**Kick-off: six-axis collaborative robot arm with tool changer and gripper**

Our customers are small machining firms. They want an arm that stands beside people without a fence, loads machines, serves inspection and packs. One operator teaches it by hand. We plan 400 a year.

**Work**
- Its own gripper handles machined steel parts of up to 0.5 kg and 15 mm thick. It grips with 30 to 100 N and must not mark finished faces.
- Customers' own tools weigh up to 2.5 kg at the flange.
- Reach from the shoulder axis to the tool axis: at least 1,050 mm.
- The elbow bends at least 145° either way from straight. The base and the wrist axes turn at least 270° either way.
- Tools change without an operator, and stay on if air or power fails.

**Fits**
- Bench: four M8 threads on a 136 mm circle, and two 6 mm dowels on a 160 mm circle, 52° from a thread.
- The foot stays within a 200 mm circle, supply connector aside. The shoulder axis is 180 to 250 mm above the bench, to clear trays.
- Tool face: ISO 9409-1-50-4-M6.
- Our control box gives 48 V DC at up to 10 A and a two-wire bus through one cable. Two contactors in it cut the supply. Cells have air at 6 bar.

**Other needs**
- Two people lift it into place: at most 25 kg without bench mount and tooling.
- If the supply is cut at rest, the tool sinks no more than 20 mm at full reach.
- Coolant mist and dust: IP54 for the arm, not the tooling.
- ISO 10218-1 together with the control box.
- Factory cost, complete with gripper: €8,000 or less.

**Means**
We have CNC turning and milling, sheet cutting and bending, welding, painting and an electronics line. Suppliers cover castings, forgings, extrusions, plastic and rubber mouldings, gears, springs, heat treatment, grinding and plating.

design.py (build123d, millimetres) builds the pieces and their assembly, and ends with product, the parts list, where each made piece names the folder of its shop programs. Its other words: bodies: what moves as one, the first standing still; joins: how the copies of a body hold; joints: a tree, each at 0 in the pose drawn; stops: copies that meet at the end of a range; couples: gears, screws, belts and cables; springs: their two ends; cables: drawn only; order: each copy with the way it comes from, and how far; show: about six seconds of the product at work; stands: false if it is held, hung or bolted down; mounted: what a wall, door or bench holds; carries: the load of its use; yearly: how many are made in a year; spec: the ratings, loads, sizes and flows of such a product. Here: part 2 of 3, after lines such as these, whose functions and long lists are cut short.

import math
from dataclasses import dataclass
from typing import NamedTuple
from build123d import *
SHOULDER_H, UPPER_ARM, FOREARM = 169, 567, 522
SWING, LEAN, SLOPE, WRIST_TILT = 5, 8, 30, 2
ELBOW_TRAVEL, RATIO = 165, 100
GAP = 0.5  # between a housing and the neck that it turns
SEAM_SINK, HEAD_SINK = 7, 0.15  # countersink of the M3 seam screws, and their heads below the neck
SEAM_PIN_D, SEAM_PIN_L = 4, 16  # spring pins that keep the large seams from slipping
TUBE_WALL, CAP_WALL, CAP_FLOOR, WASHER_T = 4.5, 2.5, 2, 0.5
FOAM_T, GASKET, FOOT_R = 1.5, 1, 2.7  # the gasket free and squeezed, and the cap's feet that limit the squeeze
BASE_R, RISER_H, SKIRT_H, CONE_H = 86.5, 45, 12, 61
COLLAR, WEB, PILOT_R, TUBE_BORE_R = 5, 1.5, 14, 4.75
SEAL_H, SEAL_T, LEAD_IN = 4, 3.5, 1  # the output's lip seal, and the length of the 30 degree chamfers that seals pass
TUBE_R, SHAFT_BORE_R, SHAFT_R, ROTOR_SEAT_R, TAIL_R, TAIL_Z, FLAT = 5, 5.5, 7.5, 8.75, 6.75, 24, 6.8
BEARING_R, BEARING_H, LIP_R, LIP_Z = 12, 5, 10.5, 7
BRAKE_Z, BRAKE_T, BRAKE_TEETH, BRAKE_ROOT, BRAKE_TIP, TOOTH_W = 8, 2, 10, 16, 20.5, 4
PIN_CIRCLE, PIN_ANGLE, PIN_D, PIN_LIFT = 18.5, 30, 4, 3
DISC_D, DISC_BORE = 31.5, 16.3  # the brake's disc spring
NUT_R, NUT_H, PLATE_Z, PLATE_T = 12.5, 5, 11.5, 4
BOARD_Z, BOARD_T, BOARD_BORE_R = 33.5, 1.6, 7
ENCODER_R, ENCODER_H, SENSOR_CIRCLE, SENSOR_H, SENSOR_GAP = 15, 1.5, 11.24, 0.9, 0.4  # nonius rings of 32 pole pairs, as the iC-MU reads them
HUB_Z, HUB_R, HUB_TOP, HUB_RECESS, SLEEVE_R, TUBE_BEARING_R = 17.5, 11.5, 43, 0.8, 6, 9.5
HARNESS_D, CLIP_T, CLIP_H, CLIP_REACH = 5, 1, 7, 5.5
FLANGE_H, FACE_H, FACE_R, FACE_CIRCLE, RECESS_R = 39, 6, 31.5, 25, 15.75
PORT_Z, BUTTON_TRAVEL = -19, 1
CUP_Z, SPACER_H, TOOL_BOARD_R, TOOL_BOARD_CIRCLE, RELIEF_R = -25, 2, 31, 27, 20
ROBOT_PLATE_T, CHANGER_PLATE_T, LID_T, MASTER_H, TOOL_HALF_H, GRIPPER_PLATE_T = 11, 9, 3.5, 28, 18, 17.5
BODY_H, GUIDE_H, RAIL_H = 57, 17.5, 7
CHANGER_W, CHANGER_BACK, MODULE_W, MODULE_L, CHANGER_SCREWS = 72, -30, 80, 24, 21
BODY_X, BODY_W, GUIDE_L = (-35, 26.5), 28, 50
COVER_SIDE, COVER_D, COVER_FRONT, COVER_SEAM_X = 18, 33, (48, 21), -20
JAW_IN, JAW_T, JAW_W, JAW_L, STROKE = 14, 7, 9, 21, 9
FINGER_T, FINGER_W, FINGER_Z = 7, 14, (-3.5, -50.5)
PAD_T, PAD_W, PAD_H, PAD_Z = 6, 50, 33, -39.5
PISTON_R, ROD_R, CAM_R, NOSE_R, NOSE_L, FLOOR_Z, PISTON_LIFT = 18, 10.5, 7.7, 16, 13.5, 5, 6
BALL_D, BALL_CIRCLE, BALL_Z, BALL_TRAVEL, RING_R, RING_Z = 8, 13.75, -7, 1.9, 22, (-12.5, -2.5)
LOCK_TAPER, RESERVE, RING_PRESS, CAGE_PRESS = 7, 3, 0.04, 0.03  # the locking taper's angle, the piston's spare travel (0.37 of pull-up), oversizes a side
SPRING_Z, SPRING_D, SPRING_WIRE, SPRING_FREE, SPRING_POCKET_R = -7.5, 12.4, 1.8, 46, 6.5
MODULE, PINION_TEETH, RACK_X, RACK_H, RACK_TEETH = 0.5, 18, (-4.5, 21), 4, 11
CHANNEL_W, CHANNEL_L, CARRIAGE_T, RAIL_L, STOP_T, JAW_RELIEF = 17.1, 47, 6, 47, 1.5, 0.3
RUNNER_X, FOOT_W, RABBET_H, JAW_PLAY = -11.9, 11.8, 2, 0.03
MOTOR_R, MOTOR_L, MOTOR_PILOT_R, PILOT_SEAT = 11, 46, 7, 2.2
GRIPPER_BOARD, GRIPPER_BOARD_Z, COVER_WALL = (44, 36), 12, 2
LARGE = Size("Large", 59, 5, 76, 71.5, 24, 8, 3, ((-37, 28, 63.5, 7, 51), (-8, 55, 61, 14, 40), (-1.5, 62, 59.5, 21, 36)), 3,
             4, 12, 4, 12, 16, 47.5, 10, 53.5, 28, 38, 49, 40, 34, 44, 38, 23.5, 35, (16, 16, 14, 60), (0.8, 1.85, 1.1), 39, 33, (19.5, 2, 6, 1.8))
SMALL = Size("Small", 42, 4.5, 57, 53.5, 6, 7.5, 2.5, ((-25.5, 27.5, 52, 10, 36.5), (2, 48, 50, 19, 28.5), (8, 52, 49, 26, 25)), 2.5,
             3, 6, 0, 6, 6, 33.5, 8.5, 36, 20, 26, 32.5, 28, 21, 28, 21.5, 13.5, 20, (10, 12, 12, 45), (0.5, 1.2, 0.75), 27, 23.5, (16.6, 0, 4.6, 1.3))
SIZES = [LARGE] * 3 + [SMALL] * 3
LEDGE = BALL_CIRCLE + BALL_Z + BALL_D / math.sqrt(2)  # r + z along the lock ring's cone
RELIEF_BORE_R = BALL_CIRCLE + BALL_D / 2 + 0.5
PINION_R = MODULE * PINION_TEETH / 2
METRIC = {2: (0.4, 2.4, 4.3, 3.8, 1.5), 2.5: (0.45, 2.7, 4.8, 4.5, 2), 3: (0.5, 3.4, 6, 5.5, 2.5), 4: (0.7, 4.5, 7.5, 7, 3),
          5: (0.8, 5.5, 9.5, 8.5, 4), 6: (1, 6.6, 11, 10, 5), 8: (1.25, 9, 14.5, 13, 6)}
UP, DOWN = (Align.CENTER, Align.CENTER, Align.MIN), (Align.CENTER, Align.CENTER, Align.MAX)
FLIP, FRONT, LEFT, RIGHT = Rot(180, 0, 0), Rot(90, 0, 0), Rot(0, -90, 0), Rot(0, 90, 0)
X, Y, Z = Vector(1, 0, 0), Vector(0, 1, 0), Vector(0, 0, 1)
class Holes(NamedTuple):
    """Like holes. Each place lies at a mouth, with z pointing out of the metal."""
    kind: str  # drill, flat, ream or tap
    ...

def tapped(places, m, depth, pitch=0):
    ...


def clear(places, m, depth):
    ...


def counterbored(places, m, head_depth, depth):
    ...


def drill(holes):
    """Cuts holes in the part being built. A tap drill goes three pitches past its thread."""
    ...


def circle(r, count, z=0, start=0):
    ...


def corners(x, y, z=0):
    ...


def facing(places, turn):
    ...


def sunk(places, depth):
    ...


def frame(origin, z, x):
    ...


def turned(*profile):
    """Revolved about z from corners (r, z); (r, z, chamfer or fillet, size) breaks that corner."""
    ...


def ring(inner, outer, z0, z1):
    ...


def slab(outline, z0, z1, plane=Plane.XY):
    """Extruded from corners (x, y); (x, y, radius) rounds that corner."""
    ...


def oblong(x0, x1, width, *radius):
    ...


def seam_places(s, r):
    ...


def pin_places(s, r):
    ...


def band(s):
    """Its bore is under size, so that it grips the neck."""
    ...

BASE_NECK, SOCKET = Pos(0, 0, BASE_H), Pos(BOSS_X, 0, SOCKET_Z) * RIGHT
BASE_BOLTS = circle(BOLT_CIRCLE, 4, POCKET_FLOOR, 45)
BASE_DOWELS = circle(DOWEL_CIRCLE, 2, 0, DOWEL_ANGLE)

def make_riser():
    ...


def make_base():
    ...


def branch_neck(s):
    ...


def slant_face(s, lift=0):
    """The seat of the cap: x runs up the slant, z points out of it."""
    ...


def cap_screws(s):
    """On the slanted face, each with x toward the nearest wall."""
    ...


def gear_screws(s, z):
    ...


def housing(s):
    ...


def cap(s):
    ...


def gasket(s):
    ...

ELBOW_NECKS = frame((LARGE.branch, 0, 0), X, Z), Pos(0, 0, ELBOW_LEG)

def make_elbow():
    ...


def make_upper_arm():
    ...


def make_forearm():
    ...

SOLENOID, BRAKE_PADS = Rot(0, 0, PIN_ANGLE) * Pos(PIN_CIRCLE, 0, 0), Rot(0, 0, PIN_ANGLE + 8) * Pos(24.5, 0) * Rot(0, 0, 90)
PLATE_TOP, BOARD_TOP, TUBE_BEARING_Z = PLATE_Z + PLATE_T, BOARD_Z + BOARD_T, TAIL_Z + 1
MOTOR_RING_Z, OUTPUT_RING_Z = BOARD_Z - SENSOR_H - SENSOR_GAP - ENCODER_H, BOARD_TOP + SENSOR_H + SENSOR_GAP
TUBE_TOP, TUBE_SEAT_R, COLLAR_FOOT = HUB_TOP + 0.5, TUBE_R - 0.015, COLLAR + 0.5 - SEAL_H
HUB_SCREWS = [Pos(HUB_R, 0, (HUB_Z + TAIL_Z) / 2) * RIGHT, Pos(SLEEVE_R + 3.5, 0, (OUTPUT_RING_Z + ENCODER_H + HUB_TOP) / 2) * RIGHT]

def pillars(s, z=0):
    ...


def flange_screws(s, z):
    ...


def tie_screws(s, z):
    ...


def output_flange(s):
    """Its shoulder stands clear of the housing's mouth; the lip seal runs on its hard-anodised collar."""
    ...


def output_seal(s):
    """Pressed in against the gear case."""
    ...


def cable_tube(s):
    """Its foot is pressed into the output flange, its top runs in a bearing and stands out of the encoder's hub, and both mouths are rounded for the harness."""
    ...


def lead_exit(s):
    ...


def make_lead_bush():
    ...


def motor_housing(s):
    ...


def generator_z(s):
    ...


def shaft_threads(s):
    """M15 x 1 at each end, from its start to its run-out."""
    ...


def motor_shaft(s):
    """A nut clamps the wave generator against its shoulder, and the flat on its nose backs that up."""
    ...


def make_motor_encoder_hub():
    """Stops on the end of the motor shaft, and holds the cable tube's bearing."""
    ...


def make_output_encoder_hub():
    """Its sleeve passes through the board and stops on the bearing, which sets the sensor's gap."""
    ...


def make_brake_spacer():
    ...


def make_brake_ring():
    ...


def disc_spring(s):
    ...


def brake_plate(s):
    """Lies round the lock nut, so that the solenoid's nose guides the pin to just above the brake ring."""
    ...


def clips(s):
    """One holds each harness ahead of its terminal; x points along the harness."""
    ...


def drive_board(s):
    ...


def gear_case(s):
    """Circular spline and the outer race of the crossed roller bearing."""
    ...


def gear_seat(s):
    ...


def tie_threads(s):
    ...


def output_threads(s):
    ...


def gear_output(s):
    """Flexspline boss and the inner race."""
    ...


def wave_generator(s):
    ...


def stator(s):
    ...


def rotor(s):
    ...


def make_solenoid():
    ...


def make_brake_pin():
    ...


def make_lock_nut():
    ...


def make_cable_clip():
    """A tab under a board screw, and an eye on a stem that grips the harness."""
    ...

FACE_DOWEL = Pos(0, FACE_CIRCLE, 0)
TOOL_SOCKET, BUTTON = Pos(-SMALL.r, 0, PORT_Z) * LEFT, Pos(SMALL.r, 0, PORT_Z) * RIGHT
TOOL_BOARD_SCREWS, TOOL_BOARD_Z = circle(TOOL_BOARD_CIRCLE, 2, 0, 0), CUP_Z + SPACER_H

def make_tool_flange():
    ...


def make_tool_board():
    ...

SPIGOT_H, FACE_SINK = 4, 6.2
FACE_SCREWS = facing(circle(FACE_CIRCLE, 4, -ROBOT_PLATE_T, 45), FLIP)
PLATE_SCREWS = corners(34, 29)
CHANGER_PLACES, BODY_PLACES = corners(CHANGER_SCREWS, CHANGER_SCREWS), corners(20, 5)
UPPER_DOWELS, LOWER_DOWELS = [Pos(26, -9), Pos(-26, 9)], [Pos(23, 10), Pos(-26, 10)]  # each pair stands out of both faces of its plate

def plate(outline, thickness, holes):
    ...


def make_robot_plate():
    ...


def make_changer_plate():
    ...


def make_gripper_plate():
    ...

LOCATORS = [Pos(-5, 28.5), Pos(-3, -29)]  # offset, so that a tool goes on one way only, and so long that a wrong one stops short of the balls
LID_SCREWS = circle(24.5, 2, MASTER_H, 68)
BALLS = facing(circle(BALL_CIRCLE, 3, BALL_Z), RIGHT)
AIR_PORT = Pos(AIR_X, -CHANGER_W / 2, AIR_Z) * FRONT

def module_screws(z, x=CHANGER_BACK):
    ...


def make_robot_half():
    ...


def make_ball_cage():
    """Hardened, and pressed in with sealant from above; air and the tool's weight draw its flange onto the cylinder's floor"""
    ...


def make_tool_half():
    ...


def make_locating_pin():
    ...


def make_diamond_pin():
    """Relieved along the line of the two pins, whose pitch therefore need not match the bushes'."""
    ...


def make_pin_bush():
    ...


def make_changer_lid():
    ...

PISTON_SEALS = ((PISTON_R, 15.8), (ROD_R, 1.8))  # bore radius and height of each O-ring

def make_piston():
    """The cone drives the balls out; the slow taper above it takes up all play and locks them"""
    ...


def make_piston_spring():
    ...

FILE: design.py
def make_lock_ring():
    """Its 45 degree ledge bears on the balls"""
    bore = NOSE_R + 0.05
    return turned((bore, RING_Z[1], chamfer, 0.6), (bore, LEDGE - bore), (RELIEF_BORE_R, LEDGE - RELIEF_BORE_R), (RELIEF_BORE_R, RING_Z[0]),
                  (RING_R + RING_PRESS, RING_Z[0]), (RING_R + RING_PRESS, RING_Z[1], chamfer, 0.5))

def contact_module(z0, z1):
    with BuildPart() as module:
        add(slab(oblong(CHANGER_BACK - MODULE_L, CHANGER_BACK, MODULE_W, 0.5), z0, z1))
        drill(counterbored(module_screws((z0 + z1) / 2, CHANGER_BACK - MODULE_L), 3, MODULE_L - 8, MODULE_L))
    return module.part


def make_module_plug():
    with BuildPart() as plug:
        Box(11, 22, 3, align=UP)
        with Locations((0, 0, 3)):
            Box(15, 28, 28, align=UP)
        chamfer(plug.edges().group_by(Axis.Z)[-1], 2)
        with Locations((0, 12.5), (0, -12.5)):
            Cylinder(2, 36, align=UP)
    return plug.part


# ---------------------------------------------------------------- gripper: z = 0 is the top of the rails

BODY_TOP, BODY_MID = GUIDE_H + BODY_H, (BODY_X[0] + BODY_X[1]) / 2
COVER = Pos(BODY_MID, -BODY_W / 2, GUIDE_H + BODY_H / 2) * FRONT
COVER_SIZE = (BODY_X[1] - BODY_X[0], BODY_H - 1)
COVER_SCREWS = corners(COVER_SIZE[0] / 2 - 4, COVER_SIZE[1] / 2 - 4.5)
COVER_POSTS = [Pos(x, 0) for x in (3, 14)]
GLAND = Pos(0.2 - COVER_SIZE[0] / 2, 11, 9) * Rot(0, -88.7, 0)
RAIL_SCREWS = corners(18, 10.8)
MOTOR_SCREWS = [Pos(x, 0) for x in (-8.5, 8.5)]
STOP_SCREWS = [Pos(RAIL_L / 2, y, -RAIL_H / 2) * RIGHT for y in (-7.2, 7.2)]
RACK_PINS = [Pos(x, 6.25, CARRIAGE_T) for x in (15, 18.7)]  # shut in between rail and channel
FINGER_SCREWS = [Pos(JAW_IN + JAW_T, 0, -RAIL_H - z) * RIGHT for z in (8, 17)]
HOLDER_SCREWS = [Pos(JAW_IN + JAW_T, 0, PAD_Z - RAIL_H + z) * RIGHT for z in (6, -6)]
PAD_FACE = frame((STROKE, 0, PAD_Z - RAIL_H), -X, Y)
PAD_SCREWS = corners(17, 8)
PAD = [(i * x, j * y, 2) for i, j, way in ((1, 1, 1), (-1, 1, -1), (-1, -1, 1), (1, -1, -1)) for x, y in ((PAD_W / 2, PAD_H / 2 - 5), (PAD_W / 2 - 5, PAD_H / 2))[::way]]
CHANNEL_H = CARRIAGE_T + RACK_H + 0.2
HALF_TURNS = (Rot(0, 0, 0), Rot(0, 0, 180))

BODY, FINGER = oblong(*BODY_X, BODY_W, 1), oblong(-FINGER_Z[0] + RAIL_H, -FINGER_Z[1] + RAIL_H, FINGER_W)
FINGER_FACE = frame((JAW_IN + JAW_T + FINGER_T, 0, 0), X, -Z)
MOTOR_BORE = Holes("drill", [Pos(0, 0, BODY_TOP)], 2 * MOTOR_R + 1, BODY_H)
BODY_HOLES = [tapped(sunk(BODY_PLACES, -BODY_TOP), 3, 8), Holes("ream", sunk(LOWER_DOWELS, -BODY_TOP), 3.03, 6), tapped(facing(sunk(RAIL_SCREWS, -GUIDE_H), FLIP), 2.5, 5.5)]
BODY_SIDE_HOLES = [tapped([COVER * p for p in COVER_SCREWS], 2.5, 6), Holes("drill", [Pos(0, -BODY_W / 2, BODY_TOP - 10) * FRONT], 8, 5),  # way for the motor's leads
                   Holes("drill", [Pos(BODY_X[1], y, GUIDE_H + z) * RIGHT for y, z in ((-9, 22), (9, 22), (-9, 35), (9, 35))], 2.5, 3)]
GUIDE_HOLES = [clear(facing(RAIL_SCREWS, FLIP), 2.5, GUIDE_H), Holes("drill", [Pos(0, 0, CHANNEL_H) * FLIP], 11, GUIDE_H - CHANNEL_H),
               *counterbored(facing(sunk(MOTOR_SCREWS, -CHANNEL_H), FLIP), 2, GUIDE_H - 5 - CHANNEL_H, GUIDE_H - CHANNEL_H)]
GUIDE_SIDE_HOLES = [Holes("drill", [Pos(x, -BODY_W / 2, GUIDE_H / 2) * FRONT for x in (-12.5, 12.5)], 6.5, 1.5)]
RAIL_HOLES = [*counterbored(facing(sunk(RAIL_SCREWS[:2], RAIL_H), FLIP), 2.5, 4, RAIL_H), tapped([STOP_SCREWS[1], HALF_TURNS[1] * STOP_SCREWS[0]], 2, 4.5)]
JAW_HOLES = [Holes("ream", RACK_PINS, 2.48, CARRIAGE_T), tapped(FINGER_SCREWS, 3, JAW_T + 1.2)]
RACK_HOLES = [Holes("ream", sunk(RACK_PINS, -RACK_H), 2.48, RACK_H)]
FINGER_HOLES = counterbored([Pos(-p.position.Z, 0) for p in FINGER_SCREWS + HOLDER_SCREWS], 3, 3.2, FINGER_T)
PAD_HOLES = counterbored(PAD_SCREWS, 3, 3.5, PAD_T)
HOLDER_HOLES = [tapped(PAD_SCREWS + [Pos(0, y) for y in (6, -6)], 3, PAD_T)]


def make_gripper_body():
    with BuildPart() as body:
        add(slab(BODY, GUIDE_H, BODY_TOP))
        drill([MOTOR_BORE, *BODY_HOLES, *BODY_SIDE_HOLES])
    return body.part


def cover_body(wall=0):
    (width, height), lean = COVER_SIZE, 0.4
    with BuildPart() as body:
        for z, w, h, k in ((0, width, height, 2), (COVER_SIDE - 0.4 * wall, width - 2 * lean, height - 2 * lean, 2), (COVER_D - wall, *COVER_FRONT, 1.1)):
            with BuildSketch(Plane.XY.offset(z)):
                Rectangle(w - k * wall, h - k * wall)
        loft(ruled=True)
    return body.part


def cover_wells():
    with BuildPart() as wells:
        with Locations(COVER_SCREWS):
            add(turned((0, -1), (1.35, -1), (1.55, COVER_SIDE - 3), (2.5, COVER_SIDE - 3), (2.8, COVER_D), (0, COVER_D)))
        with Locations(COVER_POSTS):
            add(turned((0, GRIPPER_BOARD_Z + BOARD_T), (1.35, GRIPPER_BOARD_Z + BOARD_T), (1.35, GRIPPER_BOARD_Z + 5), (1.5, COVER_D - 3), (2.4, COVER_D - 3), (2.5, COVER_D + 1), (0, COVER_D + 1)))
    return wells.part


def cover_outside():
    """A fine seam runs over the facets near the cable's end."""
    with BuildPart() as seam:
        with Locations((COVER_SEAM_X, 0, COVER_SIDE + 0.5)):
            Box(0.6, BODY_H, COVER_D, align=UP)
        add(Pos(0, 0, -0.4) * cover_body(), mode=Mode.SUBTRACT)
    return cover_body() - seam.part - cover_wells()


def cover_room():
    with BuildPart() as room:
        add(cover_body(COVER_WALL))
        with Locations(COVER_SCREWS):
            Cone(3.6, 4.2, COVER_D, align=UP, mode=Mode.SUBTRACT)
        with Locations(sunk(COVER_POSTS, -GRIPPER_BOARD_Z - BOARD_T)):
            Cone(3, 3.8, COVER_D - GRIPPER_BOARD_Z, align=UP, mode=Mode.SUBTRACT)
    return room.part


COVER_HOLES = [Holes("drill", [GLAND], 8.2, 3)]


def make_gripper_cover():
    with BuildPart() as cover:
        add(cover_outside())
        add(cover_room(), mode=Mode.SUBTRACT)
        drill(COVER_HOLES)
    return cover.part


GRIPPER_BOARD_PLUGS = [Pos(-17, -10) * Rot(0, 0, 90), Pos(5, -13.5)]  # cable, motor


def make_gripper_board():
    with BuildPart() as board:
        with BuildSketch():
            Rectangle(*GRIPPER_BOARD)
            with Locations(COVER_POSTS):
                Circle(1.35, mode=Mode.SUBTRACT)
        extrude(amount=BOARD_T)
    return board.part


GUIDE, CHANNEL = oblong(-GUIDE_L / 2, GUIDE_L / 2, BODY_W, 0.5), oblong(-CHANNEL_L / 2, CHANNEL_L / 2, CHANNEL_W, 2.6)


def make_guide_block():
    with BuildPart() as block:
        add(slab(GUIDE, 0, GUIDE_H))
        add(slab(CHANNEL, 0, CHANNEL_H), mode=Mode.SUBTRACT)
        add(ring(0, MOTOR_PILOT_R, GUIDE_H - PILOT_SEAT, GUIDE_H), mode=Mode.SUBTRACT)
        drill(GUIDE_HOLES + GUIDE_SIDE_HOLES)
    return block.part


RAIL = [(-RAIL_L / 2, JAW_W / 2 + JAW_PLAY), (RAIL_L / 2, JAW_W / 2 + JAW_PLAY), (RAIL_L / 2, BODY_W / 2), (-RAIL_L / 2, BODY_W / 2)]
RUNNER_Y = FOOT_W / 2 + JAW_RELIEF  # also the side of the rail's rabbet


def make_rail():
    with BuildPart() as rail:
        add(plate(RAIL, RAIL_H, RAIL_HOLES))
        add(slab(oblong(-RAIL_L, RAIL_L, 2 * RUNNER_Y), -RAIL_H, RABBET_H - RAIL_H), mode=Mode.SUBTRACT)
    return rail.part


def make_stop_plate():
    with BuildPart() as stop:
        with BuildSketch():
            RectangleRounded(RAIL_H, BODY_W, 1)
            with Locations([(0, p.position.Y) for p in STOP_SCREWS]):
                Circle(1.1, mode=Mode.SUBTRACT)
        extrude(amount=STOP_T)
    return stop.part


JAW_X, FOOT_TOP = STROKE + 0.2, RABBET_H - RAIL_H - JAW_PLAY
CARRIAGE = [(JAW_X, -FOOT_W / 2, 2.6), (RACK_X[1], -FOOT_W / 2), (RACK_X[1], CHANNEL_W / 2 - 0.05), (RUNNER_X, CHANNEL_W / 2 - 0.05), (RUNNER_X, RUNNER_Y), (JAW_X, RUNNER_Y, 2.6)]
JAW_STEPS = ((oblong(JAW_IN, JAW_IN + JAW_T, JAW_W), -RAIL_H - JAW_L, -RAIL_H), (oblong(JAW_X, RAIL_L / 2, FOOT_W), -RAIL_H, FOOT_TOP),
             (oblong(JAW_X, RAIL_L / 2, JAW_W), FOOT_TOP, 0), (CARRIAGE, 0, CARRIAGE_T))  # stem, foot, tongue, carriage


def make_jaw():
    """Foot and carriage clasp both rails, greased. A runner reaches past the other jaw, so that the grip's moment is taken over 35 mm of hardened rail"""
    with BuildPart() as jaw:
        for step in JAW_STEPS:
            add(slab(*step))
        add(slab(oblong(RACK_X[1], RAIL_L, BODY_W), -JAW_RELIEF, 1), mode=Mode.SUBTRACT)
        add(slab([(0, -BODY_W), (RAIL_L, -BODY_W), (RAIL_L, 0), (0, 0)], CARRIAGE_T - JAW_RELIEF, CARRIAGE_T), mode=Mode.SUBTRACT)
        drill(JAW_HOLES)
    return jaw.part


BACKLASH, TOOTH_PITCH, FLANK = 0.04, math.pi * MODULE, math.tan(math.radians(20))
RACK = [(RACK_X[0], PINION_R - MODULE), (RACK_X[1], PINION_R - MODULE), (RACK_X[1], CHANNEL_W / 2 - 0.05), (RACK_X[0], CHANNEL_W / 2 - 0.05)]
RACK_GAPS = [(k - 2) * TOOTH_PITCH for k in range(RACK_TEETH)]


def make_rack():
    half = TOOTH_PITCH / 4 + BACKLASH / 2
    with BuildPart() as rack:
        add(slab(RACK, CARRIAGE_T, CARRIAGE_T + RACK_H))
        with BuildSketch(Plane.XY.offset(CARRIAGE_T)):
            with Locations([(x, PINION_R) for x in RACK_GAPS]):
                Polygon(*[(side * (half - y * FLANK), y) for side, y in ((-1, -MODULE), (1, -MODULE), (1, 1.25 * MODULE), (-1, 1.25 * MODULE))], align=None)
        extrude(amount=RACK_H, mode=Mode.SUBTRACT)
        drill(RACK_HOLES)
    return rack.part


PINION_Z, MOTOR_SHAFT_R, MOTOR_FLAT = (CARRIAGE_T + 0.3, GUIDE_H - 2.5), 2, 1.5
SET_SCREW = Pos(PINION_R + MODULE, 0, PINION_Z[1] - 3) * RIGHT
PINION_HOLES = [tapped([SET_SCREW], 3, 4.2)]

def make_pinion():
    """Involute teeth; a set screw bears on the flat of the gear motor's shaft."""
    base, root, tip = PINION_R * math.cos(math.radians(20)), PINION_R - 1.25 * MODULE, PINION_R + MODULE
    involute = lambda r: math.tan(a := math.acos(min(base / r, 1))) - a
    half = lambda r: (TOOTH_PITCH / 2 - BACKLASH) / (2 * PINION_R) + involute(PINION_R) - involute(r)
    flank = [(r * math.cos(half(r)), r * math.sin(half(r))) for r in (root - 0.1, base, (base + PINION_R) / 2, PINION_R, PINION_R + MODULE / 2, tip)]
    with BuildPart() as pinion:
        with BuildSketch(Plane.XY.offset(PINION_Z[0])):
            with BuildLine():
                for side in (1, -1):
                    Line(*[(x, side * y) for x, y in flank[:2]])
                    Spline(*[(x, side * y) for x, y in flank[1:]])
                for x, y in (flank[0], flank[-1]):
                    Line((x, y), (x, -y))
            tooth = make_face(mode=Mode.PRIVATE)
            Circle(root)
            with PolarLocations(0, PINION_TEETH):
                add(tooth)
            Circle(MOTOR_SHAFT_R + 0.015, mode=Mode.SUBTRACT)
        extrude(amount=PINION_Z[1] - PINION_Z[0])
        drill(PINION_HOLES)
    return pinion.part


def make_finger():
    return plate(FINGER, FINGER_T, FINGER_HOLES)


def make_pad_holder():
    return plate(PAD, PAD_T, HOLDER_HOLES)


def make_pad():
    return plate(PAD, PAD_T, PAD_HOLES)


MOTOR_THREADS = tapped(facing(sunk(MOTOR_SCREWS, -GUIDE_H), FLIP), 2, 4)


def make_gear_motor():
    with BuildPart() as motor:
        add(turned((MOTOR_SHAFT_R + 0.03, GUIDE_H - 2), (MOTOR_PILOT_R - 0.02, GUIDE_H - 2), (MOTOR_PILOT_R - 0.02, GUIDE_H), (MOTOR_R, GUIDE_H), (MOTOR_R, GUIDE_H + MOTOR_L), (0, GUIDE_H + MOTOR_L),
                   (0, GUIDE_H + 8), (MOTOR_SHAFT_R + 0.03, GUIDE_H + 8)))
        drill([MOTOR_THREADS])
    return motor.part


def make_gear_motor_shaft():
    return ring(0, MOTOR_SHAFT_R, PINION_Z[0], GUIDE_H + 7.9) - slab(oblong(MOTOR_FLAT, 3, 4), 0, PINION_Z[1])

# ---------------------------------------------------------------- the pieces that come in two sizes

def make_large_housing(): return housing(LARGE)
def make_small_housing(): return housing(SMALL)
def make_large_cap(): return cap(LARGE)
def make_small_cap(): return cap(SMALL)
def make_large_gasket(): return gasket(LARGE)
def make_small_gasket(): return gasket(SMALL)
def make_large_band(): return band(LARGE)
def make_small_band(): return band(SMALL)
def make_large_output_flange(): return output_flange(LARGE)
def make_small_output_flange(): return output_flange(SMALL)
def make_large_cable_tube(): return cable_tube(LARGE)
def make_small_cable_tube(): return cable_tube(SMALL)
def make_large_motor_housing(): return motor_housing(LARGE)
def make_small_motor_housing(): return motor_housing(SMALL)
def make_large_motor_shaft(): return motor_shaft(LARGE)
def make_small_motor_shaft(): return motor_shaft(SMALL)
def make_large_brake_plate(): return brake_plate(LARGE)
def make_small_brake_plate(): return brake_plate(SMALL)
def make_large_drive_board(): return drive_board(LARGE)
def make_small_drive_board(): return drive_board(SMALL)


# ---------------------------------------------------------------- other bought parts

def screw(m, length):
    with BuildPart() as part:
        add(turned((0, -length), (m / 2, -length), (m / 2, 0), (METRIC[m][3] / 2, 0), (METRIC[m][3] / 2, m, chamfer, m / 10), (0, m)))
        with BuildSketch(Plane.XY.offset(m)):
            RegularPolygon(METRIC[m][4] / 2, 6, major_radius=False)
        extrude(amount=-0.55 * m, mode=Mode.SUBTRACT)
    return part.part


def countersunk_screw(length):
    return turned((0, -length), (1.5, -length), (1.5, -1.86), (3.36, 0), (0, 0)) - hexagon(2, -1.3, 0)


def set_screw(length):
    return turned((0, -length), (1.5, -length, chamfer, 0.35), (1.5, 0), (0, 0)) - hexagon(1.5, -1.2, 0)


def hexagon(across, z0, z1, bore=0):
    with BuildPart() as part:
        with BuildSketch(Plane.XY.offset(z0)):
            RegularPolygon(across / 2, 6, major_radius=False)
            if bore:
                Circle(bore / 2, mode=Mode.SUBTRACT)
        extrude(amount=z1 - z0)
    return part.part


def o_ring(bore):
    return Torus(bore / 2 + 1, 1)


def make_base_socket():
    return turned((0, -12), (10, -12), (10, 1.5), (14, 1.5), (14, 4), (10, 4), (10, 12), (11, 12), (10, 18), (0, 18))


def make_base_plug():
    with BuildPart() as plug:
        add(turned((10.05, 4.5), (14, 4.5), (14, 41), (11, 43), (11, 52), (14, 52), (14, 70, fillet, 7), (0, 70), (0, 18), (11.05, 18), (11.05, 11.95), (10.05, 11.95)))
        add(hexagon(26, 45, 51))
        with Locations(circle(14.5, 8, 54, 22.5)):
            Cylinder(2, 18, align=UP, mode=Mode.SUBTRACT)
    return plug.part


def make_plug_latch():
    with BuildPart() as latch:
        add(slab([(-8, 5), (-19, 5), (-19, 15), (-23, 17), (-23, 29), (-19, 29), (-17, 25), (-8, 25)], -11, 11, Plane.XZ))
        Cylinder(14, 40, align=UP, mode=Mode.SUBTRACT)
    return latch.part


def make_dust_cap():
    """An eye under the socket's flange, a strap and the cap."""
    with BuildPart() as tether:
        add(ring(10, 13.5, 0, 1.5))
        add(slab([(12, 0), (14.5, 0), (19.5, 12), (28.5, 19.5), (27.5, 21), (18, 13), (13.5, 1.5), (12, 1.5)], -2, 2, Plane.XZ))
        with Locations(Pos(39, 0, 26) * Rot(0, -30, 0)):
            add(turned((10, -5), (12, -5), (12, -1), (15, -1), (15, 1.5, fillet, 1), (10, 1.5), (9, 4), (0, 4), (0, 1), (10, 0)))
    return tether.part


def make_tool_socket():
    return Part() + hexagon(12, -1, 3) + ring(0, 4, -8, 9)


def make_tool_plug():
    return turned((4, 4), (5.5, 4), (5.5, 14), (5, 14), (5, 30), (3.8, 31), (3.3, 44), (0, 44), (0, 10), (4, 10))


def make_button():
    return turned((0, -8), (4, -8), (4, -1), (6.5, -1), (6.5, 1.5, fillet, 1), (4.05, 1.5), (4.05, -0.5), (0, -0.5))


def make_button_cap():
    return turned((0, BUTTON_TRAVEL - 0.5), (4, BUTTON_TRAVEL - 0.5), (4, 2.5, fillet, 0.6), (0, 2.5))


def make_air_fitting():
    return Part() + hexagon(9, 0, 6, 2.5) + turned((1.25, -5), (2.5, -5), (2.5, 6), (4.5, 6), (4.5, 15), (3, 15), (3, 17), (4.5, 17), (4.5, 18.5), (2, 18.5), (2, 7), (1.25, 7))


def make_gland():
    return Part() + hexagon(11, 0, 3, 5) + turned((2.5, -7), (4, -7), (4, 3), (5.5, 3), (5.5, 15, fillet, 2.5), (2.5, 15))


# ---------------------------------------------------------------- pose

UPWARD = Y * math.sin(math.radians(LEAN)) + Z * math.cos(math.radians(LEAN))
FORWARD = -Y * math.cos(math.radians(SLOPE)) - Z * math.sin(math.radians(SLOPE))
TOOL_UP = X * math.sin(math.radians(WRIST_TILT)) + Z * math.cos(math.radians(WRIST_TILT))
BASE = Rot(0, 0, SWING) * Pos(0, 0, RISER_H)
SHOULDER = Z * (RISER_H + SHOULDER_H)
ELBOW = SHOULDER + UPWARD * UPPER_ARM
WRIST = ELBOW + FORWARD * FOREARM
WRIST_STEP = SMALL.out + GAP + SMALL.branch
JOINTS = [frame(SHOULDER - Z * LARGE.out, Z, X),
          frame(SHOULDER + X * (LARGE.branch + GAP), X, UPWARD),
          frame(ELBOW + X * (LARGE.branch + GAP), X, -UPWARD),
          frame(WRIST + X * SMALL.out, -X, -FORWARD),
          frame(WRIST + X * WRIST_STEP - Y * SMALL.out, Y, -X),
          frame(WRIST + (X - Y) * WRIST_STEP - TOOL_UP * SMALL.out, TOOL_UP, Y)]
BRANCHES = [j * branch_neck(s) for j, s in zip(JOINTS, SIZES)]
ELBOW_PLACE = frame(ELBOW, FORWARD, X)
FLANGE = JOINTS[5] * Pos(0, 0, -GAP) * Rot(0, 0, -90)
TURNED_NECKS = [BASE * BASE_NECK, BRANCHES[0], ELBOW_PLACE * ELBOW_NECKS[0], BRANCHES[4], BRANCHES[5], FLANGE]
LINK_NECKS = [BRANCHES[1], BRANCHES[2], ELBOW_PLACE * ELBOW_NECKS[1], BRANCHES[3]]
LARGE_SEAMS, SMALL_SEAMS = TURNED_NECKS[:3] + LINK_NECKS[:3], TURNED_NECKS[3:] + LINK_NECKS[3:]
OUTPUTS = [neck * Pos(0, 0, GAP) for neck in TURNED_NECKS]
TAILS = [j * Pos(0, 0, s.bearing_z) for j, s in zip(JOINTS, SIZES)]
PILLARS = [tail * p for tail, s in zip(TAILS, SIZES) for p in pillars(s, PLATE_Z)]
CLIPS = [tail * p for tail, s in zip(TAILS, SIZES) for p in clips(s)]
BOARD_SCREWS = [p * Pos(0, 0, BOARD_TOP - PLATE_Z + CLIP_T * (k % 3 != 1)) for k, p in enumerate(PILLARS)]
CAP_WELLS = [j * slant_face(s, GASKET + CAP_FLOOR) * p for j, s in zip(JOINTS, SIZES) for p in cap_screws(s)]
FACE = FLANGE * Pos(0, 0, -FLANGE_H)
PARTING = FACE * Pos(0, 0, -ROBOT_PLATE_T - CHANGER_PLATE_T - LID_T - MASTER_H)
GRIPPER = PARTING * Pos(0, 0, -TOOL_HALF_H - GRIPPER_PLATE_T - BODY_TOP)
PINION = GRIPPER * Rot(0, 0, 90)
JAWS = [GRIPPER * turn for turn in HALF_TURNS]
MODULE_PLUGS = [PARTING * Pos(CHANGER_BACK - MODULE_L, -24, z) * LEFT for z in (11, -8.5)]
PARKED = Rot(0, 0, PIN_ANGLE - math.degrees(math.asin((TOOTH_W + PIN_D) / 2 / PIN_CIRCLE)))  # a brake tooth rests on the pin


def copies(piece, frames, places=(Pos(),)):
    return [f * p * piece for f in frames for p in places]


if __name__ == "__main__":
    L, S = LARGE, SMALL
    assembly = Compound(children=[
        Rot(0, 0, SWING) * make_riser(),  # Riser-1
        BASE * make_base(),  # Base-1
        *copies(ring(0, 3, 0, 12), [BASE], sunk(BASE_DOWELS, 6)),  # Base dowel
        *copies(screw(8, 25), [BASE], BASE_BOLTS),  # Base bolt
        BASE * SOCKET * make_base_socket(),  # Base socket-1
        BASE * SOCKET * make_dust_cap(),  # Dust cap-1
        BASE * SOCKET * make_base_plug(),  # Base plug-1
        BASE * SOCKET * make_plug_latch(),  # Plug latch-1
        *copies(make_large_housing(), JOINTS[:3]),  # Large housing
        *copies(make_small_housing(), JOINTS[3:]),  # Small housing
        *copies(make_large_gasket(), JOINTS[:3], [slant_face(L, (GASKET - FOAM_T) / 2)]),  # Large gasket
        *copies(make_small_gasket(), JOINTS[3:], [slant_face(S, (GASKET - FOAM_T) / 2)]),  # Small gasket
        *copies(make_large_cap(), JOINTS[:3], [slant_face(L, GASKET)]),  # Large cap
        *copies(make_small_cap(), JOINTS[3:], [slant_face(S, GASKET)]),  # Small cap
        *copies(ring(1.6, 3, 0, WASHER_T), CAP_WELLS),  # Sealing washer
        *copies(screw(3, 8), sunk(CAP_WELLS, -WASHER_T)),  # Cap screw
        *copies(make_large_band(), LARGE_SEAMS),  # Large band
        *copies(make_small_band(), SMALL_SEAMS),  # Small band
        *copies(countersunk_screw(L.lengths[0]), LARGE_SEAMS, seam_places(L, L.r - L.band - HEAD_SINK)),  # Large seam screw
        *copies(countersunk_screw(S.lengths[0]), SMALL_SEAMS, seam_places(S, S.r - S.band - HEAD_SINK)),  # Small seam screw
        *copies(ring(1.2, SEAM_PIN_D / 2, -SEAM_PIN_L, 0), LARGE_SEAMS, pin_places(L, L.r - L.band - HEAD_SINK)),  # Seam pin
        ELBOW_PLACE * make_elbow(),  # Elbow-1
        LINK_NECKS[0] * make_upper_arm(),  # Upper arm-1
        LINK_NECKS[2] * make_forearm(),  # Forearm-1
        *copies(gear_case(L), JOINTS[:3]),  # Large gear case
        *copies(gear_case(S), JOINTS[3:]),  # Small gear case
        *copies(gear_output(L), OUTPUTS[:3]),  # Large gear output
        *copies(gear_output(S), OUTPUTS[3:]),  # Small gear output
        *copies(wave_generator(L), JOINTS[:3]),  # Large wave generator
        *copies(wave_generator(S), JOINTS[3:]),  # Small wave generator
        *copies(make_lock_nut(), [j * Pos(0, 0, generator_z(s) - NUT_H) for j, s in zip(JOINTS, SIZES)]),  # Generator nut
        *copies(screw(L.screw, L.lengths[1]), JOINTS[:3], facing(gear_screws(L, gear_seat(L)), FLIP)),  # Large gear screw
        *copies(screw(S.screw, S.lengths[1]), JOINTS[3:], facing(gear_screws(S, gear_seat(S)), FLIP)),  # Small gear screw
        *copies(make_large_output_flange(), OUTPUTS[:3]),  # Large output flange
        *copies(make_small_output_flange(), OUTPUTS[3:]),  # Small output flange
        *copies(output_seal(L), JOINTS[:3]),  # Large output seal
        *copies(output_seal(S), JOINTS[3:]),  # Small output seal
        *copies(screw(L.screw, L.lengths[2]), OUTPUTS[:3], flange_screws(L, -WEB)),  # Large flange screw
        *copies(screw(S.screw, S.lengths[2]), OUTPUTS[3:], flange_screws(S, -WEB)),  # Small flange screw
        *copies(make_large_cable_tube(), OUTPUTS[:3]),  # Large cable tube
        *copies(make_small_cable_tube(), OUTPUTS[3:]),  # Small cable tube
        *copies(make_large_motor_housing(), JOINTS[:3]),  # Large motor housing
        *copies(make_small_motor_housing(), JOINTS[3:]),  # Small motor housing
        *copies(make_lead_bush(), [j * lead_exit(s) for j, s in zip(JOINTS, SIZES)]),  # Lead bush
        *copies(stator(L), JOINTS[:3]),  # Large stator
        *copies(stator(S), JOINTS[3:]),  # Small stator
        *copies(rotor(L), JOINTS[:3]),  # Large rotor
        *copies(rotor(S), JOINTS[3:]),  # Small rotor
        *copies(make_large_motor_shaft(), JOINTS[:3]),  # Large motor shaft
        *copies(make_small_motor_shaft(), JOINTS[3:]),  # Small motor shaft
        *copies(ring(9.15, BEARING_R, 0, BEARING_H), TAILS),  # Bearing outer ring
        *copies(ring(SHAFT_R, 8.95, 0, BEARING_H), TAILS),  # Bearing inner ring
        *copies(make_brake_spacer(), TAILS),  # Brake spacer
        *copies(make_brake_ring(), TAILS, [PARKED]),  # Brake ring
        *copies(disc_spring(L), TAILS[:3]),  # Large disc spring
        *copies(disc_spring(S), TAILS[3:]),  # Small disc spring
        *copies(make_lock_nut(), [tail * Pos(0, 0, s.nut_z) for tail, s in zip(TAILS, SIZES)]),  # Lock nut
        *copies(make_large_brake_plate(), TAILS[:3]),  # Large brake plate
        *copies(make_small_brake_plate(), TAILS[3:]),  # Small brake plate
        *copies(screw(3, L.lengths[3]), TAILS[:3], tie_screws(L, PLATE_TOP)),  # Large tie screw
        *copies(screw(3, S.lengths[3]), TAILS[3:], tie_screws(S, PLATE_TOP)),  # Small tie screw
        *copies(make_solenoid(), TAILS, [SOLENOID]),  # Solenoid
        *copies(make_brake_pin(), TAILS, [SOLENOID]),  # Brake pin
        *copies(ring(1.5, 2.1, 0, BOARD_Z - PLATE_Z), PILLARS),  # Pillar
        *copies(make_large_drive_board(), TAILS[:3], [Pos(0, 0, BOARD_Z)]),  # Large drive board
        *copies(make_small_drive_board(), TAILS[3:], [Pos(0, 0, BOARD_Z)]),  # Small drive board
        *copies(make_cable_clip(), CLIPS),  # Cable clip
        *copies(screw(3, 6), BOARD_SCREWS),  # Board screw
        *copies(make_motor_encoder_hub(), TAILS),  # Motor encoder hub
        *copies(ring(6.65, TUBE_BEARING_R, 0, BEARING_H), TAILS, [Pos(0, 0, TUBE_BEARING_Z)]),  # Tube bearing outer ring
        *copies(ring(TUBE_R, 6.45, 0, BEARING_H), TAILS, [Pos(0, 0, TUBE_BEARING_Z)]),  # Tube bearing inner ring
        *copies(ring(BOARD_BORE_R, ENCODER_R, 0, ENCODER_H), TAILS, [Pos(0, 0, MOTOR_RING_Z)]),  # Motor encoder ring
        *copies(make_output_encoder_hub(), TAILS),  # Output encoder hub
        *copies(ring(SLEEVE_R + 0.02, ENCODER_R, 0, ENCODER_H), TAILS, [Pos(0, 0, OUTPUT_RING_Z)]),  # Output encoder ring
        *copies(set_screw(4), TAILS, [p * Pos(0, 0, r + 4 - p.position.X) for p, r in zip(HUB_SCREWS, (TAIL_R, TUBE_SEAT_R))]),  # Hub screw
        FLANGE * make_tool_flange(),  # Tool flange-1
        FLANGE * Pos(0, 0, TOOL_BOARD_Z) * make_tool_board(),  # Tool board-1

        *copies(ring(1.6, 3, 0, SPACER_H), [FLANGE], sunk(TOOL_BOARD_SCREWS, -CUP_Z)),  # Board spacer
        *copies(screw(3, 8), [FLANGE], sunk(TOOL_BOARD_SCREWS, -TOOL_BOARD_Z - BOARD_T)),  # Tool board screw
        FLANGE * TOOL_SOCKET * make_tool_socket(),  # Tool socket-1
        FLANGE * TOOL_SOCKET * make_tool_plug(),  # Tool plug-1
        FLANGE * BUTTON * make_button(),  # Teach button-1
        FLANGE * BUTTON * make_button_cap(),  # Teach button cap-1
        FACE * make_robot_plate(),  # Robot plate-1
        FACE * FACE_DOWEL * Pos(0, 0, -7) * ring(0, 3, 0, 12),  # Dowel-1
        *copies(screw(6, 12), [FACE], sunk(FACE_SCREWS, FACE_SINK)),  # Face screw
        FACE * Pos(0, 0, -ROBOT_PLATE_T) * make_changer_plate(),  # Changer plate-1
        *copies(screw(5, 12), [FACE], facing(sunk(PLATE_SCREWS, ROBOT_PLATE_T + CHANGER_PLATE_T - 5.5), FLIP)),  # Plate screw
        *copies(ring(0, 2, 0, 24), [PARTING], sunk(UPPER_DOWELS, 6.5 - MASTER_H)),  # Upper dowel
        PARTING * make_changer_lid(),  # Changer lid-1
        *copies(countersunk_screw(20), [PARTING], sunk(LID_SCREWS, HEAD_SINK - LID_T)),  # Lid screw
        PARTING * make_robot_half(),  # Robot half-1
        *copies(screw(5, 30), [PARTING], facing(sunk(CHANGER_PLACES, -9.5), FLIP)),  # Robot half screw
        PARTING * make_ball_cage(),  # Ball cage-1
        PARTING * LOCATORS[0] * make_locating_pin(),  # Locating pin-1
        PARTING * LOCATORS[1] * make_diamond_pin(),  # Diamond pin-1
        PARTING * make_piston(),  # Piston-1
        PARTING * Pos(0, 0, PISTON_SEALS[0][1]) * o_ring(32),  # Piston seal-1
        PARTING * Pos(0, 0, PISTON_SEALS[1][1]) * o_ring(17),  # Rod seal-1
        PARTING * Pos(0, 0, SPRING_Z) * make_piston_spring(),  # Piston spring-1
        *copies(Sphere(BALL_D / 2), [PARTING], BALLS),  # Ball
        PARTING * AIR_PORT * make_air_fitting(),  # Air fitting-1

        PARTING * make_tool_half(),  # Tool half-1
        PARTING * make_lock_ring(),  # Lock ring-1
        *copies(make_pin_bush(), [PARTING], LOCATORS),  # Pin bush
        *copies(ring(0, 1.5, 0, 28), [PARTING], sunk(LOWER_DOWELS, TOOL_HALF_H + GRIPPER_PLATE_T + 5)),  # Lower dowel
        *copies(screw(5, 20), [PARTING], sunk(CHANGER_PLACES, 8)),  # Tool half screw
        PARTING * contact_module(0, MASTER_H),  # Robot module-1
        PARTING * contact_module(-TOOL_HALF_H, 0),  # Tool module-1
        *copies(screw(3, 12), [PARTING], [p for z in (MASTER_H / 2, -TOOL_HALF_H / 2) for p in module_screws(z, CHANGER_BACK - 8)]),  # Module screw
        MODULE_PLUGS[0] * make_module_plug(),  # Robot module plug-1
        MODULE_PLUGS[1] * make_module_plug(),  # Tool module plug-1
        PARTING * Pos(0, 0, -TOOL_HALF_H) * make_gripper_plate(),  # Gripper plate-1
        *copies(screw(3, 16), [PARTING], sunk(BODY_PLACES, TOOL_HALF_H + 8)),  # Body screw
        GRIPPER * make_gripper_body(),  # Gripper body-1
        GRIPPER * COVER * make_gripper_cover(),  # Gripper cover-1
        *copies(screw(2.5, 20), [GRIPPER * COVER], sunk(COVER_SCREWS, 3 - COVER_SIDE) + sunk(COVER_POSTS, 2.5 - COVER_D + 0.5)),  # Cover screw
        GRIPPER * COVER * Pos(0, 0, GRIPPER_BOARD_Z + BOARD_T) * FLIP * make_gripper_board(),  # Gripper board-1
        *copies(hexagon(5, 0, 2, 2.5), [GRIPPER * COVER], sunk(COVER_POSTS, 2 - GRIPPER_BOARD_Z)),  # Board nut
        GRIPPER * COVER * GLAND * make_gland(),  # Gland-1
        GRIPPER * COVER * GLAND * Pos(0, 0, -4 - COVER_WALL) * hexagon(13, 0, 4, 8),  # Gland nut-1
        GRIPPER * make_guide_block(),  # Guide block-1
        GRIPPER * make_gear_motor(),  # Gear motor-1
        PINION * make_gear_motor_shaft(),  # Gear motor shaft-1
        *copies(screw(2, 8), [GRIPPER], facing(sunk(MOTOR_SCREWS, 5 - GUIDE_H), FLIP)),  # Motor screw
        PINION * make_pinion(),  # Pinion-1
        PINION * SET_SCREW * Pos(0, 0, -0.5) * set_screw(3),  # Set screw-1
        *copies(make_rail(), JAWS),  # Rail
        *copies(screw(2.5, 25), [GRIPPER], facing(sunk(RAIL_SCREWS, RAIL_H - 4), FLIP)),  # Rail screw
        *copies(make_stop_plate(), JAWS, [Pos(RAIL_L / 2, 0, -RAIL_H / 2) * RIGHT]),  # Stop plate
        *copies(screw(2, 5), JAWS, sunk(STOP_SCREWS, -STOP_T)),  # Stop screw
        *copies(make_jaw(), JAWS),  # Jaw
        *copies(make_rack(), JAWS),  # Rack
        *copies(ring(0, 1.25, 0, 8), JAWS, sunk(RACK_PINS, 8.2 - RACK_H)),  # Rack pin
        *copies(make_finger(), JAWS, [FINGER_FACE]),  # Finger
        *copies(screw(3, 10), JAWS, sunk(FINGER_SCREWS, 3.2 - FINGER_T)),  # Finger screw
        *copies(make_pad_holder(), JAWS, sunk([PAD_FACE], PAD_T)),  # Pad holder
        *copies(screw(3, 8), JAWS, sunk(HOLDER_SCREWS, 3.2 - FINGER_T) + [PAD_FACE * p for p in sunk(PAD_SCREWS, 3.5)]),  # Pad screw
        *copies(make_pad(), JAWS, [PAD_FACE]),  # Pad
    ])

# ---------------------------------------------------------------- product

def at(place, x=0, y=0, z=0):
    return [round(v, 3) for v in (place * Pos(x, y, z)).position]


def way(place, x=0, y=0, z=1):
    return [round(v, 6) for v in (place * Pos(x, y, z)).position - place.position]


def named(piece, count, first=1):
    return [f"{piece}-{first + k}" for k in range(count)]


def sized(k, piece, count=1):
    """The copies in joint k of a piece that comes in two sizes."""
    return named(f"{SIZES[k].name} {piece}", count, k % 3 * count + 1)


def common(k, piece, count=1):
    return named(piece, count, k * count + 1)


def seam(s, k):
    return common(k, "Seam pin", s.seam_pins) + common(k, f"{s.name} seam screw", s.seam_screws) + [f"{s.name} band-{k + 1}"]


def made(material, finish, *names, **more):
    return {name: {"folder": name.lower().replace(" ", "_"), "material": material, "finish": finish, **more} for name in names}


def bought(what, finish, material, grams, *threads, **more):
    return {"bought": what, "finish": finish, "material": material, "grams": grams, "threads": list(threads), **more}


def thread(male, d, pitch, z0, z1, place=Pos()):
    return {"male": male, "d": d, "pitch": pitch, "from": at(place, z=z0), "to": at(place, z=z1)}


def threads(*holes):
    return [thread(False, h.d, h.pitch, 0, -h.depth, p) for h in holes if h.kind == "tap" for p in h.places]


def put(names, place=None, z=1, travel=60, x=0, y=0):
    names = [names] if isinstance(names, str) else names
    return {"put": names, "from": way(place, x, y, z), "travel": travel} if place else {"put": names}


def group(name, steps, *how, **more):
    return [{"group": name, "steps": steps}, put("@" + name, *how, **more)]


def point(body, place, *where, heading):
    return [body, at(place, *where), way(place, *heading)]


def cable(d, *points, finish="black rubber"):
    return {"d": d, "finish": finish, "through": points}


def pose(seconds, *angles):
    return {"move": {f"motor {k + 1}": round(angle / TURNS[k]) for k, angle in enumerate(angles)}, "seconds": seconds}


ALUMINIUM, CASTING, GREY, DARK = "aluminium 6061-T6", "aluminium A356", "#cfcfc9 paint", "#3a3d3f paint"
SCREWS = {"Base bolt": "M8x25", "Cap screw": "M3x8", "Board screw": "M3x6", "Tool board screw": "M3x8", "Face screw": "M6x12", "Plate screw": "M5x12", "Robot half screw": "M5x30",
          "Tool half screw": "M5x20", "Module screw": "M3x12", "Body screw": "M3x16", "Cover screw": "M2.5x20", "Motor screw": "M2x8", "Rail screw": "M2.5x25",
          "Stop screw": "M2x5", "Finger screw": "M3x10", "Pad screw": "M3x8",
          **{f"{s.name} {use} screw": f"M{m}x{length}" for s in (LARGE, SMALL) for use, m, length in zip(("gear", "flange", "tie"), (s.screw, s.screw, 3), s.lengths[1:])}}
SOLENOID_UNIT, BUTTON_UNIT = "tubular pull solenoid 48 V 2 W with sprung, hardened pin, M8x0.75 nose", "sprung push button M8x1, sealed, 24 V"
PLUG_UNIT, MOTOR_UNIT = "latching cable plug, 4-pole, 10 A", "planetary gear motor 22 mm 24 V 5 W, 1 Nm, with encoder and holding brake"
ROBOT_MODULE, TOOL_MODULE = "spring contact module with plug, 4-pole", "contact pad module with plug, 4-pole"

pieces = {
    **made(ALUMINIUM, "white paint", "Riser"),
    **made(CASTING, GREY, "Base", "Elbow", "Large housing", "Small housing"),
    **made("PC", "#2b2a2e smoked plastic", "Large cap", "Small cap"),
    **made("foam", "black rubber", "Large gasket", "Small gasket"),  # closed-cell
    **made("rubber NBR", "black rubber", "Large band", "Small band"),
    **made(CASTING, DARK, "Upper arm", "Forearm"),
    **made(ALUMINIUM, "aluminium", "Large output flange", "Small output flange", "Large motor housing", "Small motor housing", "Motor encoder hub", "Output encoder hub",
           "Tool flange", "Robot plate", "Changer plate", "Gripper plate", "Gripper body"),
    **made("aluminium 5052-H32", "aluminium", "Large brake plate", "Small brake plate"),
    **made("alloy steel 42CrMo4", "steel", "Large motor shaft", "Small motor shaft", "Pinion", "Rack"),
    **made("alloy steel 42CrMo4", "nickel", "Jaw"),
    **made("phosphor bronze", "bronze", "Brake spacer"),
    **made("spring steel", "blackened steel", "Brake ring", "Piston spring"),
    **made("FR4", "green", "Large drive board", "Small drive board", "Tool board", "Gripper board"),
    **made("aluminium 7075-T6", "#2c2c2e anodised aluminium", "Robot half", "Tool half", "Changer lid"),
    **made("stainless steel 420", "stainless steel", "Piston", "Ball cage", "Lock ring", "Rail"),
    **made("stainless steel 304", "stainless steel", "Large cable tube", "Small cable tube", "Stop plate", "Finger"),
    **made("ABS", "#dcdedd plastic", "Gripper cover"),
    **made(ALUMINIUM, "#2ba3e0 anodised aluminium", "Guide block"),
    **made(ALUMINIUM, "#e4e4e0 anodised aluminium", "Pad holder"),
    **made("brass C360", "brass", "Pad"),
    **{name: {"bought": f"ISO4762 {size}", "finish": "zinc steel" if name in ("Base bolt", "Cover screw") else "blackened steel"} for name, size in SCREWS.items()},
    **{name: {"bought": what} for name, what in {
        "Bearing outer ring": "BEARING 6802", "Bearing inner ring": "BEARING 6802", "Tube bearing outer ring": "BEARING 6800", "Tube bearing inner ring": "BEARING 6800",  # sealed
        "Pillar": "STANDOFF M3x22", "Dowel": "ISO2338 6x12", "Base dowel": "ISO2338 6x12", "Upper dowel": "ISO2338 4x24", "Lower dowel": "ISO2338 3x28", "Rack pin": "ISO2338 2.5x8",
        "Ball": "BALL 8", "Set screw": "ISO4026 M3x3", "Hub screw": "ISO4026 M3x4", "Lid screw": "ISO10642 M3x20", "Board nut": "ISO4032 M2.5", "Gland nut": "ISO4035 M8x1",
        "Piston seal": "ORING 32x2", "Rod seal": "ORING 17x2"}.items()},
    "Seam pin": bought(f"spring pin ISO 8752 {SEAM_PIN_D} x {SEAM_PIN_L}", "blackened steel", "spring steel", 1),
    "Locating pin": bought("hardened locating pin 6 g6, round, with taper nose", "steel", "steel", 3.5),
    "Diamond pin": bought("hardened locating pin 6 g6, diamond, with taper nose", "steel", "steel", 3),
    "Pin bush": bought("hardened drill bush DIN 179 A 6 x 10", "steel", "steel", 4),
    "Cable clip": bought(f"screw-down cable clip for a {HARNESS_D} mm bundle", "white plastic", "PA6", 0.2),
    "Board spacer": bought(f"spacer 3.2 x 6 x {SPACER_H}", "white plastic", "PA6", 0.05),
    "Sealing washer": bought("sealing washer 3.2 x 6 x 0.5", "black plastic", "PA6", 0.02),
    "Lead bush": bought("sleeve grommet for a 6 mm hole", "black rubber", "rubber", 0.1),
    **dict.fromkeys(("Lock nut", "Generator nut"), bought("shaft nut KM2, M15x1, with locking patch", "steel", "steel", 10, thread(False, 15, 1, 0, NUT_H))),
    "Solenoid": bought(SOLENOID_UNIT, "zinc steel", "steel", 10, thread(True, 8, 0.75, PLATE_TOP, PLATE_Z)),
    "Brake pin": bought(SOLENOID_UNIT, "steel", "steel", 1),
    # Poles 1.28 mm wide, on a steel back: their field falls to a twelfth in each millimetre, so neither sensor sees the other ring
    **{f"{use} encoder ring": bought(f"nonius magnetic encoder ring {2 * ENCODER_R} x {2 * bore} x {ENCODER_H}, 32 and 31 pole pairs, steel back", "dark grey plastic", "steel", 5)
       for use, bore in (("Motor", BOARD_BORE_R), ("Output", SLEEVE_R))},
    "Base socket": bought("panel socket M20, 4-pole, 10 A", "black plastic", "PA6", 20, thread(True, 20, 1.5, 1.5, -12)),
    "Base plug": bought(PLUG_UNIT, "#232326 plastic", "PA6", 45),
    "Plug latch": bought(PLUG_UNIT, "#b9b9bd plastic", "PA6", 5),
    "Dust cap": bought("tethered dust cap for the M20 socket", "#c4202a rubber", "rubber", 4),
    "Tool socket": bought("panel socket M8, 8-pole", "nickel", "brass", 5, thread(True, 8, 1, -1, -8), thread(True, 8, 1, 9, 3)),
    "Tool plug": bought("cable plug M8, 8-pole", "black plastic", "PA6", 6, thread(False, 8, 1, 4, 10)),
    "Teach button": bought(BUTTON_UNIT, "black plastic", "PA6", 3, thread(True, 8, 1, -1, -8)),
    "Teach button cap": bought(BUTTON_UNIT, "black plastic", "PA6", 0.2),
    "Air fitting": bought("push-in fitting M5 for 4 mm tube", "dark nickel", "brass", 5, thread(True, 5, 0.8, 0, -5)),
    "Gland": bought("cable gland M8x1", "#77787a plastic", "PA6", 2, thread(True, 8, 1, 0, -7)),
    "Robot module": bought(ROBOT_MODULE, "#d3c8c8 plastic", "PBT", 60),
    "Tool module": bought(TOOL_MODULE, "#d3c8c8 plastic", "PBT", 40),
    "Robot module plug": bought(ROBOT_MODULE, "#f4efe6 plastic", "PBT", 12),
    "Tool module plug": bought(TOOL_MODULE, "#f4efe6 plastic", "PBT", 12),
    "Gear motor": bought(MOTOR_UNIT, "zinc steel", "steel", 85, *threads(MOTOR_THREADS)),
    "Gear motor shaft": bought(MOTOR_UNIT, "steel", "steel", 2),
}
# With the arm level, weight and payload put 130 Nm on J2 and at most 9 Nm on J4; the drives limit their torque to the gears' peak
for s, size, (average, peak, momentary), watts, torque, grams in ((LARGE, 25, (140, 204, 369), 450, 2.1, (850, 480, 100, 590, 210, 3.5)),
                                                                  (SMALL, 14, (14, 36, 70), 75, 0.24, (270, 150, 30, 105, 35, 2.2))):
    gear = f"strain wave gear unit size {size}, {RATIO}:1, {average} Nm, peak {peak} Nm, momentary {momentary} Nm, with crossed roller and input bearings"
    motor = f"frameless servo motor {2 * s.stator_r:g} mm 48 V {watts} W, {torque} Nm, peak {2 * torque:g} Nm, to 3000 rpm"
    pieces |= {f"{s.name} seam screw": {"bought": f"ISO10642 M3x{s.lengths[0]}"},
               f"{s.name} output seal": bought(f"rotary lip seal {2 * (s.seat - SEAL_T):g} x {2 * s.seat:g} x {SEAL_H}, NBR", "black rubber", "rubber NBR", round(s.seat / 12)),
               f"{s.name} gear case": bought(gear, "steel", "steel", grams[0], *threads(tie_threads(s))),
               f"{s.name} gear output": bought(gear, "steel", "steel", grams[1], *threads(output_threads(s))),
               f"{s.name} wave generator": bought(gear, "steel", "steel", grams[2]),
               f"{s.name} stator": bought(motor, "copper", "steel", grams[3]),
               f"{s.name} rotor": bought(motor, "nickel", "steel", grams[4]),
               f"{s.name} disc spring": bought(f"disc spring {DISC_D} x {DISC_BORE} x {s.disc[0]}, {s.disc[1]} free", "blackened steel", "spring steel", grams[5])}
    pieces[f"{s.name} motor shaft"]["threads"] = [thread(True, 15, 1, *ends) for ends in shaft_threads(s)]
